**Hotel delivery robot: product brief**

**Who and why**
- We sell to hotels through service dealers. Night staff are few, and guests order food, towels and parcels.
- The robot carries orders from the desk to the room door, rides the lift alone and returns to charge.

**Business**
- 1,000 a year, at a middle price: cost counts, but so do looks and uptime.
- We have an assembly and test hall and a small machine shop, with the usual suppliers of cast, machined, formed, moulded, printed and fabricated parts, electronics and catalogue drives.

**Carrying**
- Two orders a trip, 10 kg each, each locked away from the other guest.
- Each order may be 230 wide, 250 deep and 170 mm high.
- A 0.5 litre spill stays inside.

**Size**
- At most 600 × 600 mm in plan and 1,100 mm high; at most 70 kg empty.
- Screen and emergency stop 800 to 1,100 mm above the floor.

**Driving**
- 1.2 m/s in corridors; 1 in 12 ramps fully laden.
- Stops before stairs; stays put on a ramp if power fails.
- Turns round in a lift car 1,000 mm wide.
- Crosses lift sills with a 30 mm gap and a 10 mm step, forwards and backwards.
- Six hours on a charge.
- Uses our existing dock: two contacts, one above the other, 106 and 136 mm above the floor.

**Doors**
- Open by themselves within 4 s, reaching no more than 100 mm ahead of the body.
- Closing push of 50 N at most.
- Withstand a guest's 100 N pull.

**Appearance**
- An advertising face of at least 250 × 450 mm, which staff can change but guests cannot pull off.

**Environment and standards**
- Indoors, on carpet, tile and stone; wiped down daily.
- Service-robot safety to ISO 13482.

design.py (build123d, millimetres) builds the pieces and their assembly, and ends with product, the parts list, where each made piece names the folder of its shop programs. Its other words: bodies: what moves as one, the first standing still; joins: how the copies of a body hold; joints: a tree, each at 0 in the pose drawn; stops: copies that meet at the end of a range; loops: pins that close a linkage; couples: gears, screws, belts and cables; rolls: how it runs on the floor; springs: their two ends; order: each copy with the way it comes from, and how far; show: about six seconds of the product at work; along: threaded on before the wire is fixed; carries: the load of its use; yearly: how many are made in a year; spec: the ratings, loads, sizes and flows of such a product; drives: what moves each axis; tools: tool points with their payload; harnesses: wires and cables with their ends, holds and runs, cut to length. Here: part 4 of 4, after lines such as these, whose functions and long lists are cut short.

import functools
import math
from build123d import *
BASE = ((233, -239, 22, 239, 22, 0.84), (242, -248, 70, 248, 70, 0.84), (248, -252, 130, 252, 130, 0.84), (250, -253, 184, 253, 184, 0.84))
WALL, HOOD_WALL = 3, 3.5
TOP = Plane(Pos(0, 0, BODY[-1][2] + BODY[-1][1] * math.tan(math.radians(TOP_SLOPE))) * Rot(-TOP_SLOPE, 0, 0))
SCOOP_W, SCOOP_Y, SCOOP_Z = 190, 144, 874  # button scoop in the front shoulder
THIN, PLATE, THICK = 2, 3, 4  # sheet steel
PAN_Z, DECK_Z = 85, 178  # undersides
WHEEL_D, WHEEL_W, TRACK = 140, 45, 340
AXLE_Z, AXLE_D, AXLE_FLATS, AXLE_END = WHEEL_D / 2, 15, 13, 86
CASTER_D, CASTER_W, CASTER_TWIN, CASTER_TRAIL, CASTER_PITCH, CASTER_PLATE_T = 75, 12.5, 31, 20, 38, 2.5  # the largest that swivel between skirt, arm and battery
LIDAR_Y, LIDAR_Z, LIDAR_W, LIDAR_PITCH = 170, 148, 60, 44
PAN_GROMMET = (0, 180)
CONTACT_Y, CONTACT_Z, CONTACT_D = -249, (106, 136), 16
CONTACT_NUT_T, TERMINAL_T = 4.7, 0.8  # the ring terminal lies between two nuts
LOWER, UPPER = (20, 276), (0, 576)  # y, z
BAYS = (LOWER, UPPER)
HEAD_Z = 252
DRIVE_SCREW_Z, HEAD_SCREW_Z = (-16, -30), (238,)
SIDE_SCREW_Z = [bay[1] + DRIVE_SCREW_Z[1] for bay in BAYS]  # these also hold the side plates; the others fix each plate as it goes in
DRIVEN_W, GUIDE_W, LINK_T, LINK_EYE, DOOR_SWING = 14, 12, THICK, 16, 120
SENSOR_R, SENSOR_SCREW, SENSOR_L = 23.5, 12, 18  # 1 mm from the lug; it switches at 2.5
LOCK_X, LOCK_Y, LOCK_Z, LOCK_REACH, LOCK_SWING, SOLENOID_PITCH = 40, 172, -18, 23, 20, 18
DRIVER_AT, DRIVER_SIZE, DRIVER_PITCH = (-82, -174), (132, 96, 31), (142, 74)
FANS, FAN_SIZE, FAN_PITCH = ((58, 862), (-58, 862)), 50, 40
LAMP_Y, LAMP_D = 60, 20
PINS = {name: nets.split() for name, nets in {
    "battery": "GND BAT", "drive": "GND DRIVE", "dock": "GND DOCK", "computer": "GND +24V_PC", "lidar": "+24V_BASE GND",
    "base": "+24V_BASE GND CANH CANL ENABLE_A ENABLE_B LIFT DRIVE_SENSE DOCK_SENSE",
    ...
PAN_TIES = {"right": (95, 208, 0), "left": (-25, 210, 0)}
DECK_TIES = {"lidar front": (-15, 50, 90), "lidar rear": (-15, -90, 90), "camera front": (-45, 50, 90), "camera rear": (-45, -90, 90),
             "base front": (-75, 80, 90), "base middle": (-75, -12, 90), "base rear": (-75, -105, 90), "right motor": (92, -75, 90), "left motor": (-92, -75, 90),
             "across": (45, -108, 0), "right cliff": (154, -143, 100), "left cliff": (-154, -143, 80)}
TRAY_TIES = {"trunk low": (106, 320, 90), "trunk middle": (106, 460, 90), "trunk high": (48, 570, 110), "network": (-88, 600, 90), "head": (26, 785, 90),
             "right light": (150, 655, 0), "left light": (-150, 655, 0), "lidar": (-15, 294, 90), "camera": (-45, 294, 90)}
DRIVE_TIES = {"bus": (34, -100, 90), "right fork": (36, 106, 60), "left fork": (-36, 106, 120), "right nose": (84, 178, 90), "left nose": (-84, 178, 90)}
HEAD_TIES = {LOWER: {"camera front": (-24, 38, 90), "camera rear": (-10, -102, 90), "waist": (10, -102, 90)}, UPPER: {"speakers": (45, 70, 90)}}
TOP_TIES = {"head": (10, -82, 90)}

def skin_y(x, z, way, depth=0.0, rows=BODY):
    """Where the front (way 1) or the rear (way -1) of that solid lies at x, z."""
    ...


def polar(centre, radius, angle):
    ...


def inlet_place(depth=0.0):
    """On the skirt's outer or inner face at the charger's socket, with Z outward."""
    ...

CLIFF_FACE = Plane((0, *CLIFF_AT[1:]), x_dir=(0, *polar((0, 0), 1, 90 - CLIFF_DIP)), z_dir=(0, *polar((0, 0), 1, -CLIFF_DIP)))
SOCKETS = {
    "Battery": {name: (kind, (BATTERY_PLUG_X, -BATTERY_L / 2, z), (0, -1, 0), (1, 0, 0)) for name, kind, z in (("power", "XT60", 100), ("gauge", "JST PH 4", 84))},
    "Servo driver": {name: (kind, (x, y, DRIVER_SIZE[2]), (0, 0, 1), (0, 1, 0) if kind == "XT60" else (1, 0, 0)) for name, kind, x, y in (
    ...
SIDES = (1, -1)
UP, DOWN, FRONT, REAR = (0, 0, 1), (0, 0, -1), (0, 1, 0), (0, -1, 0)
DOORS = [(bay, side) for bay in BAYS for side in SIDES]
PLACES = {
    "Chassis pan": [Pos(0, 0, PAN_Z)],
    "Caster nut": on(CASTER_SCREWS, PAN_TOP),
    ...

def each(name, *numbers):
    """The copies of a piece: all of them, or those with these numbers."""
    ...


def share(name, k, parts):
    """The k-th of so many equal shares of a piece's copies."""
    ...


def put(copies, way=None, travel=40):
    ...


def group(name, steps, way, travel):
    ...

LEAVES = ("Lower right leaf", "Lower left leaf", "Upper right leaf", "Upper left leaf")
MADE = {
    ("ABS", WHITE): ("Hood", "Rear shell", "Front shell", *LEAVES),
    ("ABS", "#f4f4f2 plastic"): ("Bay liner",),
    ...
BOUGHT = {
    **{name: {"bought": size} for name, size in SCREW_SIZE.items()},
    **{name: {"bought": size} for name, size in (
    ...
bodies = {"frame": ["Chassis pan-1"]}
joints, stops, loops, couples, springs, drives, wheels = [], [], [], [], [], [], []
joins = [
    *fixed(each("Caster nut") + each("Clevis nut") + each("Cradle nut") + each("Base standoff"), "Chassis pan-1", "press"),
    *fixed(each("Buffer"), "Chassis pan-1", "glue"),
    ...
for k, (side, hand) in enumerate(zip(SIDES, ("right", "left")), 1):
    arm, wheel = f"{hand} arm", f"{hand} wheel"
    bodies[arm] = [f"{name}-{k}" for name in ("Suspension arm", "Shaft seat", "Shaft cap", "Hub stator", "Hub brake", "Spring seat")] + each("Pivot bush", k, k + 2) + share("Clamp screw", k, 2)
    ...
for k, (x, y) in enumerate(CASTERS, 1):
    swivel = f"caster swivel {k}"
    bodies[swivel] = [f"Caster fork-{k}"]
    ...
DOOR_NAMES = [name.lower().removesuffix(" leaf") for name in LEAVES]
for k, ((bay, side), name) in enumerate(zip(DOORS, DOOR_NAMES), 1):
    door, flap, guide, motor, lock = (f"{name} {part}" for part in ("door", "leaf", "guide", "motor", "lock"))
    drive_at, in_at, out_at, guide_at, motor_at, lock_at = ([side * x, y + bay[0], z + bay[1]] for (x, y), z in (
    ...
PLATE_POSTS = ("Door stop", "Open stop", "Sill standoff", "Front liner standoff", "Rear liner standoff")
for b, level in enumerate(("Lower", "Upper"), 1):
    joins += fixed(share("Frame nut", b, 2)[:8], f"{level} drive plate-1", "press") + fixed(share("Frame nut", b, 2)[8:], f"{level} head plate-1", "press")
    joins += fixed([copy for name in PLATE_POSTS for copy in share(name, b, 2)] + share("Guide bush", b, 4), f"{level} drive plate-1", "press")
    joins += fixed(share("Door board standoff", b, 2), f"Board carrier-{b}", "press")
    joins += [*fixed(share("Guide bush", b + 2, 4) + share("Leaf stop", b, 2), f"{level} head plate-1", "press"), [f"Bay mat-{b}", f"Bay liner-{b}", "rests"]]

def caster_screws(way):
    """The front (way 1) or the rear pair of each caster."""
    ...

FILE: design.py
def arm_steps(k, side):
    out, inward = (side, 0, 0), (-side, 0, 0)
    return [*group(f"arm {k}", [
        put(f"Suspension arm-{k}"), put(f"Pivot bush-{k}", out), put(f"Pivot bush-{k + 2}", inward), put(f"Spring seat-{k}", UP)], DOWN, 100),
        put(f"Pivot pin-{k}", out, 70), put(f"Pivot clip-{k}", UP, 20), put([f"{name}-{k}" for name in ("Hub stator", "Hub brake", "Hub rotor", "Tyre")], UP, 150),
        put(f"Shaft seat-{k}", UP, 60), put(f"Shaft cap-{k}", UP), put(share("Clamp screw", k, 2), DOWN, 90)]


def door_drive_steps(k):
    return [
        *group(f"housing {k}", [put(f"Bearing housing-{k}"), *(put([f"Bearing outer ring-{n}", f"Bearing inner ring-{n}"], way) for n, way in ((k, UP), (k + 4, DOWN)))], DOWN, 60),
        put(share("Housing screw", k, 4), UP), put(share("Door sensor", k, 4), DOWN), put(share("Door sensor screw", k, 4), DOWN),
        *group(f"driven crank {k}", [put(f"Door shaft-{k}"), put(f"Driven link-{k}", UP), put(f"Link bush-{k}", UP)], UP, 70),
        *group(f"large pulley {k}", [put(f"Large pulley-{k}"), put(f"Lug pin-{k}", UP)], DOWN, 60), put(f"Large set screw-{k}", FRONT),
        *group(f"door motor {k}", [put([f"Door motor-{k}", f"Door motor shaft-{k}"]), put(f"Small pulley-{k}", DOWN), put(f"Set screw-{k}", FRONT)], DOWN, 60),
        put(share("Door motor screw", k, 4), UP), {"put": [f"Belt-{k}"], "in_place": "wound"},  # endless: slipped over the flanges and tensioned by the motor's slots
        *group(f"lock {k}", [put(f"Lock bracket-{k}"), put(f"Lock rest-{k}", REAR), put([f"Lock solenoid-{k}", f"Lock solenoid shaft-{k}"], REAR),
                             put(share("Solenoid screw", k, 4), FRONT), put(f"Lock lever-{k}", FRONT)], DOWN, 60),
        put(share("Lock bracket screw", k, 4), DOWN)]


def clinch(nuts):
    return [put(nuts[0::2], (-1, 0, 0), 10), put(nuts[1::2], (1, 0, 0), 10)]


def frame_screws(heights, sides=SIDES):
    return [put([copy for copy, at in zip(each("Frame screw"), PLACES["Frame screw"]) if at.position.X * side > 0 and round(at.position.Z) in heights], (side, 0, 0)) for side in sides]


def bay_steps(b, level):
    pair, nuts, floor = (2 * b - 1, 2 * b), share("Frame nut", b, 2), BAYS[b - 1][1]
    steps = group(f"door drives {b}", [
        put(f"{level} drive plate-1"), *clinch(nuts[:8]), put(share("Guide bush", b, 4), UP), put([copy for name in PLATE_POSTS for copy in share(name, b, 2)], DOWN),
        *(step for k in pair for step in door_drive_steps(k)),
        *group(f"door board {b}", [put(f"Board carrier-{b}"), put(share("Door board standoff", b, 2), UP), put(f"Door board-{b}", DOWN), put(share("Door board screw", b, 2), DOWN)], UP, 60),
        put(share("Carrier screw", b, 2), UP)], UP, 700)
    steps += frame_screws([floor + DRIVE_SCREW_Z[0]])
    for k in pair:
        steps += group(f"guide crank {k}", [put(f"Guide shaft-{k}"), put(f"Guide link-{k}", DOWN), put(f"Guide link-{k + 4}", UP),
                                            put(f"Link bush-{k + 4}", DOWN), put(f"Link bush-{k + 8}", UP)], UP, 300)
    steps += [put(f"Bay liner-{b}", FRONT, 400), put(share("Liner screw", b, 2), UP), {"put": [f"Bay mat-{b}"], "path": [[0, 0, 20], [0, 400, 0]]}]
    steps += group(f"head {b}", [put(f"{level} head plate-1"), *clinch(nuts[8:]), put(share("Leaf stop", b, 2), UP),
                                 put(share("Guide bush", b + 2, 4) + share("Stop sleeve", b, 2) + [f"Bay lamp-{b}"], DOWN), put(f"Bay lamp nut-{b}", UP)], UP, 420)
    steps += frame_screws([floor + HEAD_SCREW_Z[0]])
    for k in pair:
        steps += [put(f"{LEAVES[k - 1]}-1", FRONT, 80), put(each("Leaf pin", k, k + 4), DOWN, 20), put(f"Leaf pin-{k + 8}", UP, 20), put(each("Leaf clip", k, k + 4, k + 8), REAR, 12)]
    return steps


order = [
    put("Chassis pan-1"), put(each("Caster nut") + each("Clevis nut") + each("Cradle nut") + each("Buffer") + ["Pan grommet-1"], UP), put(each("Base standoff"), DOWN),
    *(put([f"Caster plate-{k}", f"Caster fork-{k}", *share("Caster wheel", k, 4)], DOWN) for k in range(1, 5)), caster_screws(1),
    {**caster_screws(-1), "aside": dict.fromkeys(each("Caster wheel"), [0, 2 * CASTER_TRAIL, 0])},  # with the casters swivelled round
    *(step for k in (1, 2) for step in group(f"cliff sensor {k}", [
        put(f"Cliff bracket-{k}"), put(f"Cliff sensor-{k}", tuple(CLIFF_FACE.z_dir)), put(share("Cliff sensor screw", k, 4), tuple(CLIFF_FACE.z_dir), 20)], UP, 40)),
    put(each("Cliff sensor", 3, 4), UP), put(each("Cliff bracket screw") + share("Cliff sensor screw", 2, 2), UP), put(each("Clevis"), DOWN), put(each("Clevis screw"), DOWN, 70),
    *arm_steps(1, 1), *arm_steps(2, -1),
    *group("strap", [put("Battery strap-1"), put(each("Battery pad"), DOWN, 100)], UP, 100), put(each("Strap screw"), UP),
    *group("battery", [put("Battery cradle-1"), put("Battery-1", UP, 80)], DOWN, 180), put(each("Cradle screw"), DOWN),
    put(["Servo driver-1", "Power board-1", "Motion board-1"], UP, 90), put(each("Base board screw"), UP),
    *group("lidar", [put("Lidar bracket-1"), put("Lidar-1", UP), put(each("Lidar screw"), DOWN)], UP, 100), put(each("Lidar foot screw"), UP),
    put(each("Post") + each("Suspension spring"), UP, 100), put(each("Post screw"), DOWN),
    *group("deck", [put("Deck-1"), put(each("Spring seat", 3, 4), DOWN), put(each("Bump stop"), DOWN),
                    put(each("Upright") + each("Neck spacer"), UP), put(each("Upright screw"), DOWN)], UP, 80),
    put(each("Deck screw"), UP),
    *group("rear skirt", [put("Rear skirt-1"), put("Trim half-1", UP), put(each("Ultrasonic sensor", 1, 2) + each("Charging contact"), REAR), put(each("Contact nut"), FRONT),
                          put("Charger socket-1", tuple(inlet_place().z_dir)), put("Charger socket nut-1", tuple(-inlet_place().z_dir))], REAR, 280),
    *group("front skirt", [put("Front skirt-1"), put("Trim half-2", UP), put(each("Ultrasonic sensor", 3, 4, 5) + ["Bumper edge-1"], FRONT, 160),
                           put("Depth camera-1", REAR), put(each("Camera screw", 1, 2), REAR)], FRONT, 280),
    put(each("Skirt washer"), DOWN), put(each("Skirt screw"), DOWN), put("Base lid-1", UP, 720), put("Belly plate-1", UP, 700), put(each("Neck screw"), UP),
    *bay_steps(1, "Lower"), *bay_steps(2, "Upper"),
]
for k, (side, hand) in enumerate(zip(SIDES, ("Right", "Left")), 1):
    out = (side, 0, 0)
    order += [*group(f"side {k}", [put(f"{hand} side plate-1"), put(each("Light board standoff", k, k + 2), (-side, 0, 0)), put(f"Light board-{k}", out),
                                   put(each("Light board screw", k, k + 2), out)], out, 100), *frame_screws(SIDE_SCREW_Z, [side])]
order += [
    *(put(each("Slot nut", k, k + 3), UP, 620) for k in (1, 2, 3)),
    *group("tray", [put("Electronics tray-1"), put(each("Interface board standoff") + each("Tray nut") + each("Small tray nut"), FRONT),
                    put(["Computer-1", "Router-1", "Interface board-1", *each("Fan"), *each("Tray grommet"), *each("Shell spacer")], REAR),
                    put(each("Computer screw") + each("Router screw") + each("Fan screw") + each("Interface board screw"), REAR)], REAR, 150),
    put(each("Tray washer"), REAR), put(each("Tray screw"), REAR), *group("top plate", [put("Top plate-1"), put(each("Hood nut"), DOWN)], UP, 40),
    put(each("Top plate screw") + each("Aerial") + each("Speaker") + each("Scoop spacer"), UP), put(each("Speaker screw"), UP),
    *group("front band", [put("Front band-1"), put("Depth camera-2", REAR), put(each("Camera screw", 3, 4), REAR)], FRONT, 280),
    put("Front shell-1", FRONT, 280), put(each("Front screw"), REAR),
    *group("rear band", [put("Rear band-1"), put("Right lens-1", (-1, 0, 0)), put("Left lens-1", (1, 0, 0)), put(each("Magnet", 5, 6), REAR)], REAR, 280),
    put(each("Rear screw", 5, 6, 7, 8), REAR, 70),
    *group("rear shell", [put("Rear shell-1"), put("Dark insert-1", FRONT), put("Docking receiver-1", FRONT), put(each("Magnet", 1, 2, 3, 4), REAR)], REAR, 280),
    put(each("Rear screw", 1, 2, 3, 4), REAR, 70),
    *group("hood", [put("Hood-1"), put(["Stop button-1", *each("Push button")], UP, 80), put(["Stop button nut-1", *each("Push button nut")], DOWN), put("Rear camera-1", FRONT, 20)], UP, 360),
    put(each("Hood screw") + each("Scoop screw"), UP, 80), *group("screen", [put("Screen bezel-1"), put("Touchscreen-1", tuple(-TOP.z_dir))], tuple(TOP.z_dir), 60),
    *group("panel", [put("Panel cover-1"), put(share("Magnet", 2, 2), FRONT), put("Poster-1", REAR)], REAR, 40),
]


# ---------------------------------------------------------------- Wiring
# Rails       BAT        24 V battery, 20 A fuse, AWG12: 16 A, 27 A for two seconds at a sill
#             DRIVE      through both stop relays in series to the servo driver, precharged through 22 ohm: 12.5 A, 23 A peak, AWG12
#             +24V_BRAKE 1 A fuse: both brake coils, 0.6 A
#             +24V_PC    3 A fuse: computer, 1.1 A              +24V_BASE  2 A fuse: motion board and lidar, 0.3 A
#             +24V_BODY  3 A fuse: interface board and upper door board, 2.2 A; behind it +24V_AUX (1 A)
#             +24V_BAY   2 A fuse: lower door board, 1.1 A; each door board fuses its +24V_IN again as +24V_DOOR
#             +12V       interface board: touchscreen and router, 1.2 A; +5V and +3V3 are made on each board
#             DOCK       charging contacts, 10 A fuse; INLET: the cable charger's socket, 3 A, 4 A fuse. Each feeds the battery through a diode,
#                        so that they are dead to the touch, and a flat or switched-off robot still takes charge
# Hub motors and encoders: servo driver, by the motor leads; it takes RS-232 from the motion board by the Base harness.
# Brakes: power board, by the motor leads; their return runs through a MOSFET for each stop channel and one on the motion board, or through the release button's.
# Battery gauge: the pack's protection board gives charge, current and temperature on the CAN bus.
# Sonars, cliff sensors, bumper: motion board, by the Base, Rear sensors, Front sensors and Floor sensors harnesses.
# Door motors (DRV8870), lock solenoids (MOSFETs), shut and open sensors: door boards, by the door harnesses.
# Stop button: two channels, by Hood, Head and Trunk, to the coils of the stop relays and the brakes' MOSFETs, which all open at once; the power switch likewise to the power relay.
# Speakers and rear camera: the touchscreen's amplifier and USB port.
# Fans, lamps, side lights: MOSFETs on the interface board. Lidar and router: Ethernet; depth cameras and interface board: USB to the computer.
COLOURS = ("white", "yellow", "green", "blue", "orange", "violet", "grey", "brown")
PHASES, ENCODER = "U V W".split(), "+5V GND ENCODER_A ENCODER_B HALL_U HALL_V HALL_W THERMISTOR".split()


def xyz(vector):
    return [round(c, 3) for c in vector]


def end(piece, k, by, at, out, row=None, **more):
    """A cable's end on copy k of a bought unit, given in the unit's own coordinates."""
    place = PLACES[piece][k - 1]
    ways = {name: xyz((place * Pos(way)).position - place.position) for name, way in (("out", out), ("row", row)) if way}
    return {"on": f"{piece}-{k}", "by": by, "at": xyz((place * Pos(at)).position), **ways, **more}


def socket(piece, name, k=1, **more):
    return end(piece, k, *SOCKETS[piece][name], **more)


def plug(board, number, k=1, **more):
    return {"board": f"{board} board-{k}", "ref": f"J{number}", **more}


def tie(plate, spot, z):
    """A tie round one of a plate's bridges; z is the middle of the bundle, in the plate's coordinates."""
    held = end(plate, 1, "tie", (*spot[:2], z), (*polar((0, 0), 1, spot[2]), 0))
    return {"tie": held["on"], "at": held["at"], "along": held["out"]}


def skirt_tape(way, x, z=170):
    here, further = (Vector(u, skin_y(u, z, way, WALL, BASE) - way * 1.5, z) for u in (x, x + 1))
    return {"by": "tape", "on": "Front skirt-1" if way > 0 else "Rear skirt-1", "at": xyz(here), "along": xyz((further - here).normalized())}


def wires(nets, start, *branches):
    """Deals out a plug's pins in turn; a branch is (far end, number of wires, size, amps), or with a fifth number the far end's first pin."""
    rows, pins = [], enumerate(nets, 1)
    for far, count, size, amps, *first in branches:
        for far_pin, (pin, net) in zip(range(sum(first) or 1, (sum(first) or 1) + count), pins):
            colour = "black" if net == "GND" else "red" if net[0] == "+" or len(nets) == 2 and "GND" in nets else COLOURS[pin % len(COLOURS)]
            rows += [[net, f"{start}.{pin}", f"{far}.{far_pin}", f"{size} {colour}", amps]] if far else []
    return rows


def to_door(name):
    """A plug's nets, of which the first feeds a door board."""
    return [PINS[name][0] + ">" + PINS["bus"][0], *PINS[name][1:]]


def can_pair(a, b):
    return {"kind": "2x0.14 twisted pair", "d": 2, "from": a, "to": b, "cores": [["CANH", "3", "3", "yellow", 0.05], ["CANL", "4", "4", "green", 0.05]]}


CAN = (None, 2, None, 0)  # pins 3 and 4 are left to the twisted pair


def harness(name, after, ends, holds, runs, conductors=(), cables=()):
    """Each run gets its cut lengths, in turn, behind every end or hold that it leaves."""
    lengths, laid = iter(LENGTHS.get(name, ())), []
    for run in runs:
        way = run["via"] if isinstance(run, dict) else run
        via = [item for stop in way[:-1] for item in ([stop, next(lengths, 0)] if isinstance(stop, str) else [list(stop)])] + [way[-1]]
        laid.append({**run, "via": via} if isinstance(run, dict) else via)
    return {"name": name, "after": after, "ends": ends, "holds": holds, "runs": laid, "wires": list(conductors), "cables": list(cables)}


def patch_cable(name, after, kind, d, a, b, holds=None, way=(), amps=0.1):
    return harness(name, after, {"a": a, "b": b}, holds or {}, [["a", *way, "b"]], cables=[{"kind": kind, "d": d, "from": "a", "to": "b", "amps": amps}])


LENGTHS = {
    "Battery lead": [160], "Battery gauge": [130], "Charger lead": [140], "Drive supply": [120], "Charging lead": [85, 80],
    "Base": [135, 140, 95, 100, 215, 160, 110, 135, 135, 130, 110, 130], "Rear sensors": [75, 80, 120, 85],
    "Front sensors": [80, 105, 75, 125, 85], "Floor sensors": [85, 125, 135, 150, 135], "Lidar supply": [85], "Lidar data": [95, 145, 150, 57],
    "Low camera": [210, 145, 150, 55], "Computer supply": [265], "Trunk": [225, 145, 135, 55, 55, 245], "Lower door bus": [230, 95], "Waist": [130, 110, 160],
    "High camera": [185, 150, 110], "Interface link": [125], "Router data": [115, 130], "Router supply": [60], "Right aerial": [105], "Left aerial": [105],
    "Head": [80, 85, 60, 105, 155, 90, 155, 170], "Hood": [125, 50, 75, 75], "Speakers": [65, 200, 140], "Rear camera": [160],
    "Right motor": [155, 155, 39, 60, 90], "Right light": [85, 90], "Left motor": [155, 50, 46, 70, 155], "Left light": [85, 90],
    "Lower right door": [55, 60, 50, 85, 95, 55], "Lower left door": [55, 60, 50, 85, 95, 55], "Upper right door": [55, 60, 50, 85, 95, 55],
    "Upper left door": [55, 60, 50, 85, 95, 55],
}
IN_BASE, IN_WAIST, IN_BODY = "Skirt screw-1", "Leaf clip-2", "Speaker screw-1"  # the waist is wired before the upper bay covers it
HOOD_PLUG = (0, 15, PLATE + 5)  # on the top plate, under the screen's window
SKIRT_PLUG = (7, -16, DRIVER_SIZE[2] + 5)  # the rear skirt's wires part on top of the servo driver


def cliff_plugs(*numbers):
    return {f"cliff{k}": socket("Cliff sensor", "signal", k) for k in numbers}


def riser_ties(cable):
    """Over the deck, and later up the tray."""
    return {**{name: tie("Deck", DECK_TIES[f"{cable} {name}"], THICK + 1.9) for name in ("front", "rear")}, "tray": {**tie("Electronics tray", TRAY_TIES[cable], THIN + 1.9), "after": IN_BODY}}


harnesses = [
    harness("Battery lead", IN_BASE, {"battery": socket("Battery", "power", keyed="gender"), "power": plug("Power", 1)}, {}, [["battery", (44, -132, 150), (62, -134, 190), (62, -156, 175), "power"]],
            wires(PINS["battery"], "power", ("battery", 2, "AWG12 silicone", 16))),
    harness("Battery gauge", IN_BASE, {"battery": socket("Battery", "gauge"), "power": plug("Power", 8)}, {}, [["battery", (30, -120, 122), (8, -118, 158), (16, -136, 150), "power"]],
            wires(PINS["gauge"], "power", (None, 1, None, 0), ("battery", 1, "AWG26", 0.01, 2)), [can_pair("power", "battery")]),
    harness("Charger lead", "Charger socket nut-1", {"power": plug("Power", 11, after=IN_BASE), "inlet": end("Charger socket", 1, "solder", (0, 0, -13), DOWN, (1, 0, 0), pitch=3.5)}, {},
            [{"via": ["inlet", (180, -118, 130), (130, -128, 140), "power"], "cover": "twisted"}], wires(PINS["inlet"], "power", ("inlet", 2, "AWG20", 3))),
    harness("Drive supply", IN_BASE, {"power": plug("Power", 2, keyed="gender"), "driver": socket("Servo driver", "power")}, {}, [["power", (22, -191, 164), (-14, -191, 169), "driver"]],
            wires(PINS["drive"], "power", ("driver", 2, "AWG12 silicone", 12.5))),
    harness("Charging lead", IN_BASE,
            {"power": plug("Power", 3), **{name: {"on": f"Charging contact-{k}", "by": "ring M5", "at": [0, CONTACT_Y + WALL + CONTACT_NUT_T, z], "out": [1, 0, 0], "row": FRONT}
                                           for k, (name, z) in enumerate(zip(("minus", "plus"), CONTACT_Z), 1)}}, {},
            [["power", (38, -222, 136), (40, -236, 118), "minus"], ["power", (33, -218, 148), (30, -238, 144), "plus"]],
            wires(PINS["dock"], "power", ("minus", 1, "AWG16 silicone", 8), ("plus", 1, "AWG16 silicone", 8))),
    harness("Base", IN_BASE,
            {"motion": plug("Motion", 1), "rear": plug("Motion", 2), "power": plug("Power", 7), "driver": socket("Servo driver", "serial"),
             "skirt": end("Servo driver", 1, "JST SM 6", SKIRT_PLUG, FRONT, (1, 0, 0), mates="Rear sensors.base"), **cliff_plugs(3, 4)},
            {**{hold: tie("Deck", DECK_TIES[f"base {name}"], THICK + 3.3) for hold, name in (("t1", "front"), ("middle", "middle"), ("t2", "rear"))},
             **{hold: tie("Deck", DECK_TIES[name], THICK + 1.2) for hold, name in (("across", "across"), ("right", "right cliff"), ("left", "left cliff"))}},
            [["motion", (-80, 140, 165), (-75, 114, 187), "t1"], ["rear", (-95, 140, 165), (-80, 114, 187), "t1"], {"via": ["t1", "middle", "t2"], "cover": "braid"},
             {"via": ["t2", (-60, -160, 184), (-10, -174, 184), (24, -168, 155), "power"], "cover": "braid"}, ["t2", (-88, -175, 182), (-130, -194, 160), "driver"],
             ["t2", (-78, -140, 176), (-78, -152, 142), "skirt"],
             ["t2", (-58, -119, 184), (0, -112, 184), "across", (138, -114, 184), "right", (166, -182, 172), "cliff3"],
             ["t2", (-92, -119, 184), (-138, -116, 184), "left", (-166, -182, 172), "cliff4"]],
            wires(PINS["base"], "motion", ("power", 2, "AWG24", 0.3), CAN, ("power", 5, "AWG26", 0.6, 5))
            + wires(PINS["rear"], "rear", ("skirt", 6, "AWG28", 0.02), ("driver", 3, "AWG28", 0.01), ("cliff3", 3, "AWG28", 0.03), ("cliff4", 3, "AWG28", 0.03)), [can_pair("motion", "power")]),
    harness("Rear sensors", IN_BASE,
            {"base": end("Servo driver", 1, "JST SM 6", SKIRT_PLUG, REAR, (1, 0, 0), mates="Base.skirt"), **{f"sonar{k}": end("Ultrasonic sensor", k, "lead", (0, 0, -18), DOWN) for k in (1, 2)}},
            {"g1": skirt_tape(-1, -45), "g2": skirt_tape(-1, 70)},
            [["base", (-92, -214, 142), (-116, -208, 154), "sonar2"], ["base", (-74, -230, 152), "g1", "g2", (105, -212, 160), "sonar1"]],
            wires(PINS["rear"], "base", ("sonar1", 3, "AWG28", 0.02), ("sonar2", 3, "AWG28", 0.02))),
    harness("Front sensors", IN_BASE, {"motion": plug("Motion", 3), **{f"sonar{k}": end("Ultrasonic sensor", k, "lead", (0, 0, -18), DOWN) for k in (3, 4, 5)}},
            {"g1": skirt_tape(1, -50), "g2": skirt_tape(1, 70)},
            [["motion", (-105, 203, 142), (-122, 208, 152), "sonar5"], ["motion", (-86, 225, 158), "g1", (-12, 221, 160), "sonar4"], ["g1", "g2", (105, 212, 160), "sonar3"]],
            wires(PINS["front"], "motion", *((f"sonar{k}", 3, "AWG28", 0.02) for k in (3, 4, 5)))),
    harness("Floor sensors", "Deck screw-1", {"motion": plug("Motion", 4), "bumper": socket("Bumper edge", "signal"), **cliff_plugs(1, 2)},
            {name: tie("Chassis pan", spot, THICK + 1.5) for name, spot in PAN_TIES.items()},
            [["motion", (-58, 204, 122), "left", "right", (160, 184, 104), (172, 170, 128), "cliff1"], ["motion", (-100, 172, 140), (-160, 168, 142), "cliff2"],
             ["left", (-4, 200, 100), (*PAN_GROMMET, PAN_Z), (0, 205, 66), "bumper"]],
            wires(PINS["floor"], "motion", ("cliff1", 3, "AWG26", 0.03), ("cliff2", 3, "AWG26", 0.03), ("bumper", 2, "AWG26", 0.01))),
    harness("Lidar supply", IN_BASE, {"motion": plug("Motion", 5), "lidar": end("Lidar", 1, "lead", (-LIDAR_W / 2, -7, 14), (-1, 0, 0))}, {},
            [["motion", (-60, 163, 152), "lidar"]], wires(PINS["lidar"], "motion", ("lidar", 2, "AWG24", 0.13))),
    patch_cable("Lidar data", IN_BASE, "Cat6 slim patch cable", 3.6, end("Lidar", 1, "lead", (-15, -LIDAR_W / 2, 37), REAR), socket("Computer", "lidar", after=IN_BODY),
                riser_ties("lidar"), ["front", "rear", (-15, -144, 222), "tray"]),

    patch_cable("Low camera", IN_BASE, "USB cable", 3.5, socket("Depth camera", "data"), socket("Computer", "low camera", after=IN_BODY),
                riser_ties("camera"), [(-8, 152, 121), (-36, 130, 150), (-45, 116, 185), "front", "rear", (-45, -144, 222), "tray"], 0.4),
    harness("Computer supply", IN_BODY, {"power": plug("Power", 5), "computer": socket("Computer", "power")}, {},
            [{"via": ["power", (80, -178, 230), "computer"], "cover": "twisted"}], wires(PINS["computer"], "power", ("computer", 2, "AWG22", 1.1))),
    harness("Trunk", IN_BODY, {"power": plug("Power", 4), "interface": plug("Interface", 1), "beacon": plug("Interface", 4), "receiver": socket("Docking receiver", "data")},
            {name: tie("Electronics tray", TRAY_TIES[f"trunk {name}"], THIN + 2.6) for name in ("low", "middle", "high")},
            [{"via": ["power", (100, -158, 230), "low", "middle", "high"], "cover": "braid"}, ["high", "interface"], ["high", "beacon"],
             ["receiver", (10, -205, 262), (70, -205, 250), (100, -150, 280), "low"]],
            wires(PINS["trunk"], "power", ("interface", 2, "AWG22", 2.2), CAN, ("interface", 5, "AWG26", 0.1, 5)) + wires(PINS["beacon"], "beacon", ("receiver", 3, "AWG28", 0.01)),
            [can_pair("power", "interface")]),
    harness("Lower door bus", "Carrier screw-1", {"power": plug("Power", 6, after=IN_BODY), "door": plug("Door", 1)}, {"t1": tie("Lower drive plate", DRIVE_TIES["bus"], -PLATE - 2)},
            [["power", (52, -160, 228), (38, -128, 264), "t1", "door"]], wires(to_door("bay"), "power", ("door", 2, "AWG22", 1.1)), [can_pair("power", "door")]),
    harness("Waist", IN_WAIST, {"interface": plug("Interface", 2, after=IN_BODY), "door": plug("Door", 1, 2), "lamp": end("Bay lamp", 1, "lead", (0, -LAMP_D / 2, -9.5), REAR)},
            {"t1": tie("Lower head plate", HEAD_TIES[LOWER]["waist"], HEAD_Z + PLATE + 2.1)},
            [["interface", (6, -143, 572), (5, -126, 552), "t1", "door"], ["t1", "lamp"]],
            wires(to_door("waist"), "interface", ("door", 2, "AWG22", 1.1), CAN, ("lamp", 2, "AWG26", 0.04)), [can_pair("interface", "door")]),
    patch_cable("High camera", IN_WAIST, "USB cable", 3.5, socket("Depth camera", "data", 2), socket("Computer", "high camera", after=IN_BODY),
                {name: tie("Lower head plate", HEAD_TIES[LOWER][f"camera {name}"], HEAD_Z + PLATE + 1.9) for name in ("front", "rear")},
                [(2, 160, 548), (22, 128, 542), (-2, 98, 546), "front", "rear", (-4, -126, 543), (0, -148, 528)], 0.4),
    harness("Interface link", IN_BODY, {"computer": socket("Computer", "interface"), "interface": plug("Interface", 3)}, {}, [["computer", "interface"]],
            cables=[{"kind": "USB cable", "d": 3.5, "from": "computer", "to": "interface",
                     "cores": [[net, str(pin), str(pin), colour, 0.02] for pin, (net, colour) in enumerate(zip(PINS["usb"], ("red", "white", "green", "black")), 1)]}]),
    patch_cable("Router data", IN_BODY, "Cat6 slim patch cable", 3.6, socket("Computer", "router"), socket("Router", "computer"),
                {"t1": tie("Electronics tray", TRAY_TIES["network"], THIN + 1.9)}, ["t1"]),
    harness("Router supply", IN_BODY, {"interface": plug("Interface", 5), "router": socket("Router", "power")}, {}, [["interface", (0, -139, 748), "router"]],
            wires(PINS["router"], "interface", ("router", 2, "AWG24", 0.35))),
    *(patch_cable(f"{hand.title()} aerial", IN_BODY, "coax RG178", 1.8, end("Aerial", k, "lead", (0, -19.6, 5), REAR), socket("Router", f"{hand} aerial"), way=[(x, -142, 888)])
      for k, (hand, x) in enumerate((("right", -26), ("left", -105)), 1)),
    harness("Head", IN_BODY,
            {"interface": plug("Interface", 6), "fans": plug("Interface", 7), "screen": socket("Touchscreen", "data"), "lamp": end("Bay lamp", 2, "lead", (0, -LAMP_D / 2, -9.5), REAR),
             "hood": end("Top plate", 1, "JST SM 8", HOOD_PLUG, REAR, (1, 0, 0), mates="Hood.head"),
             **{f"fan{k}": end("Fan", k, "lead", (-side * 12, -FAN_SIZE / 2, 5), REAR) for k, side in enumerate(SIDES, 1)}},
            {"t1": tie("Electronics tray", TRAY_TIES["head"], THIN + 4.2), "t2": tie("Top plate", TOP_TIES["head"], -3)},
            [*({"via": via, "cover": "braid"} for via in (["interface", "t1"], ["fans", "t1"], ["t1", "fan1"], ["t1", (0, -133, 816), (-36, -133, 820), "fan2"],
                                                          ["t1", (10, -143, 842), (3, -126, 866), "t2"])),
             ["t2", (6, -50, 893), "hood"], ["t2", "lamp"], ["t2", (0, -35, 872), (-45, -25, 872), "screen"]],
            wires(PINS["head"], "interface", ("hood", 8, "AWG26", 0.1), ("screen", 2, "AWG24", 0.85), ("screen", 2, "AWG26", 0.01, 3), ("lamp", 2, "AWG26", 0.04))
            + wires(PINS["fans"], "fans", ("fan1", 2, "AWG26", 0.07), ("fan2", 2, "AWG26", 0.07))),
    harness("Hood", "Rear camera-1",  # soldered and taped into the hood on the bench
            {"head": end("Top plate", 1, "JST SM 8", HOOD_PLUG, FRONT, (1, 0, 0), mates="Head.hood", after="Hood screw-1"),
             "stop": end("Stop button", 1, "solder", (0, -10, -28), REAR, (1, 0, 0), pitch=2.5),
             **{f"switch{k}": end("Push button", k, "solder", (-side * 7, 0, -23), (-side, 0, 0), FRONT, pitch=2.5) for k, side in enumerate(SIDES, 1)}},
            {"t1": {"by": "tape", "on": "Hood-1", "at": [0, SCOOP_Y - WALL - 2.6, SCOOP_Z + 6], "along": DOWN}},
            [["head", (0, 105, 900), "t1", "stop"], ["t1", (6, 144, 852), (18, 164, 849), "switch1"], ["t1", (-6, 144, 852), (-18, 164, 849), "switch2"]],
            wires(PINS["head"], "head", ("stop", 4, "AWG26", 0.1), ("switch1", 2, "AWG26", 0.1), ("switch2", 2, "AWG26", 0.01))),
    harness("Speakers", IN_BODY, {"screen": socket("Touchscreen", "speakers"), **{f"speaker{k}": end("Speaker", k, "lead", (-side * 20, -15, 11), REAR) for k, side in enumerate(SIDES, 1)}},
            {"t1": tie("Upper head plate", HEAD_TIES[UPPER]["speakers"], HEAD_Z + PLATE + 1.3)},
            [["speaker1", "t1", (50, -10, 840), (65, -45, 870), "screen"], ["speaker2", (-25, 112, 846), (30, 98, 838), "t1"]],
            wires("RIGHT+ RIGHT- LEFT+ LEFT-".split(), "screen", ("speaker1", 2, "AWG26", 0.5), ("speaker2", 2, "AWG26", 0.5))),
    patch_cable("Rear camera", "Hood screw-1", "USB cable", 2.4, end("Rear camera", 1, "lead", (0, 0, -20), DOWN), socket("Touchscreen", "camera"), way=[(30, -130, 915), (40, -85, 906)]),
]
for k, (side, hand) in enumerate(zip(SIDES, ("right", "left")), 1):
    across = [(70, -122, 170), (0, -128, 168)] if side > 0 else []
    harnesses += [
        harness(f"{hand.title()} motor", IN_BASE,
                {"motor": end("Hub stator", k, "lead", (0, AXLE_D / 2, AXLE_END + 6 - TRACK / 2), FRONT),
                 "phases": socket("Servo driver", f"{hand} phases", keyed="length"), "encoder": socket("Servo driver", f"{hand} encoder", keyed="length"),
                 "brake": plug("Power", 8 + k, keyed="either socket will do")},
                {"t1": tie("Deck", DECK_TIES[f"{hand} motor"], -4), "fork": {"at": [-20, -132, 168] if side > 0 else [-100, -122, 171], "along": [-1, -0.5, 0] if side > 0 else [-0.3, -1, 0]}},
                [{"via": ["motor", (side * 92, -8, 135), "t1", *across, "fork"], "cover": "sleeve"}, ["fork", "phases"], ["fork", "encoder"], ["fork", "brake"]],
                wires(PHASES, "phases", ("motor", 3, "AWG16 silicone", 6.3)) + wires(ENCODER, "encoder", ("motor", 8, "AWG28", 0.03, 4))
                + wires(PINS["brake"], "brake", ("motor", 2, "AWG26", 0.3, 12))),
        harness(f"{hand.title()} light", IN_BODY, {"interface": plug("Interface", 7 + k), "light": plug("Light", 1, k)},
                {"t1": tie("Electronics tray", TRAY_TIES[f"{hand} light"], THIN + 1)},
                [["interface", (side * 90, -143, 655), "t1", (side * 184, -139, 652), (side * 208, -124, 647), "light"]], wires(PINS["light"], "interface", ("light", 2, "AWG26", 0.02)))]
for k, ((bay, side), name) in enumerate(zip(DOORS, DOOR_NAMES), 1):
    (level, hand), number = name.split(), 2 - k % 2
    way = {end_name: [(side * x, y + bay[0], z + bay[1]) for x, y, z in points] for end_name, points in (
        ("motor", [(42, 76, -15)]), ("shut", [(65, 122, -7), (93, 116, -7)]), ("nose", [(72, 140, -6)]), ("open", [(86, 204, -7), (95, 210, -7)]))}
    harnesses += [harness(
        f"{name.capitalize()} door", f"Carrier screw-{4 * BAYS.index(bay) + 1}",
        {"board": plug("Door", 1 + number, BAYS.index(bay) + 1, keyed="length"), "motor": end("Door motor", k, "solder", (-62, 0, -13), (-1, 0, 0), UP, pitch=8),
         "lock": end("Lock solenoid", k, "lead", (0, 6, -16), DOWN), **{state: end("Door sensor", n, "lead", (SENSOR_L, 0, -3.5), (1, 0, 0)) for state, n in (("shut", 2 * k - 1), ("open", 2 * k))}},
        {hold: tie(f"{level.title()} drive plate", DRIVE_TIES[f"{hand} {hold}"], -PLATE - z) for hold, z in (("fork", 1.6), ("nose", 1))},
        [["board", *way["motor"], "motor"], ["board", "fork", "lock"], ["fork", *way["shut"], "shut"], ["fork", *way["nose"], "nose", *way["open"], "open"]],
        wires(PINS[f"door {number}"], "board", ("motor", 2, "AWG26", 0.25), ("lock", 2, "AWG26", 0.3), ("shut", 3, "AWG28", 0.01), ("open", 3, "AWG28", 0.01)))]

LOWER_DOORS, UPPER_DOORS = ([f"{name} door" for name in names] for names in (DOOR_NAMES[:2], DOOR_NAMES[2:]))
LOCKS = [f"{name} lock" for name in DOOR_NAMES]
product = {
    "name": "Hotel delivery robot",
    "yearly": 1000,
    "pieces": {**{name: {"folder": name.lower().replace(" ", "_"), "material": material, "finish": finish} for (material, finish), names in MADE.items() for name in names}, **BOUGHT},
    "bodies": bodies, "joins": joins, "joints": joints, "stops": stops, "loops": loops, "couples": couples, "springs": springs, "drives": drives,
    "rolls": {"along": FRONT, "wheels": wheels},
    "tools": [{"on": f"Bay liner-{b}", "at": [0, y + 30, z + 30], "payload_kg": 10} for b, (y, z) in enumerate(BAYS, 1)],
    "carries": [{"on": [mat], "newtons": 100} for mat in each("Bay mat")],
    "harnesses": harnesses,
    "order": order,
    "show": [{"move": {"roll": 400}, "seconds": 1.2}, {"light": True, "seconds": 0.2}, {"move": dict.fromkeys(LOCKS, LOCK_SWING), "seconds": 0.3},
             {"move": dict.fromkeys(UPPER_DOORS + LOWER_DOORS, DOOR_SWING), "seconds": 2.5}, {"move": dict.fromkeys(UPPER_DOORS + LOWER_DOORS, 0), "seconds": 2.5},
             {"move": dict.fromkeys(LOCKS, 0), "seconds": 0.3}, {"move": {"roll": 0}, "seconds": 1.2}],
    "spec": {"size": [504, 527, 971], "grams": 60000, "volts": 24, "run_hours": 6,
             "loads": [{"on": tyre, "newtons": 800, "way": UP} for tyre in each("Tyre")]},  # a knock from a sill: the whole laden weight on one wheel
}
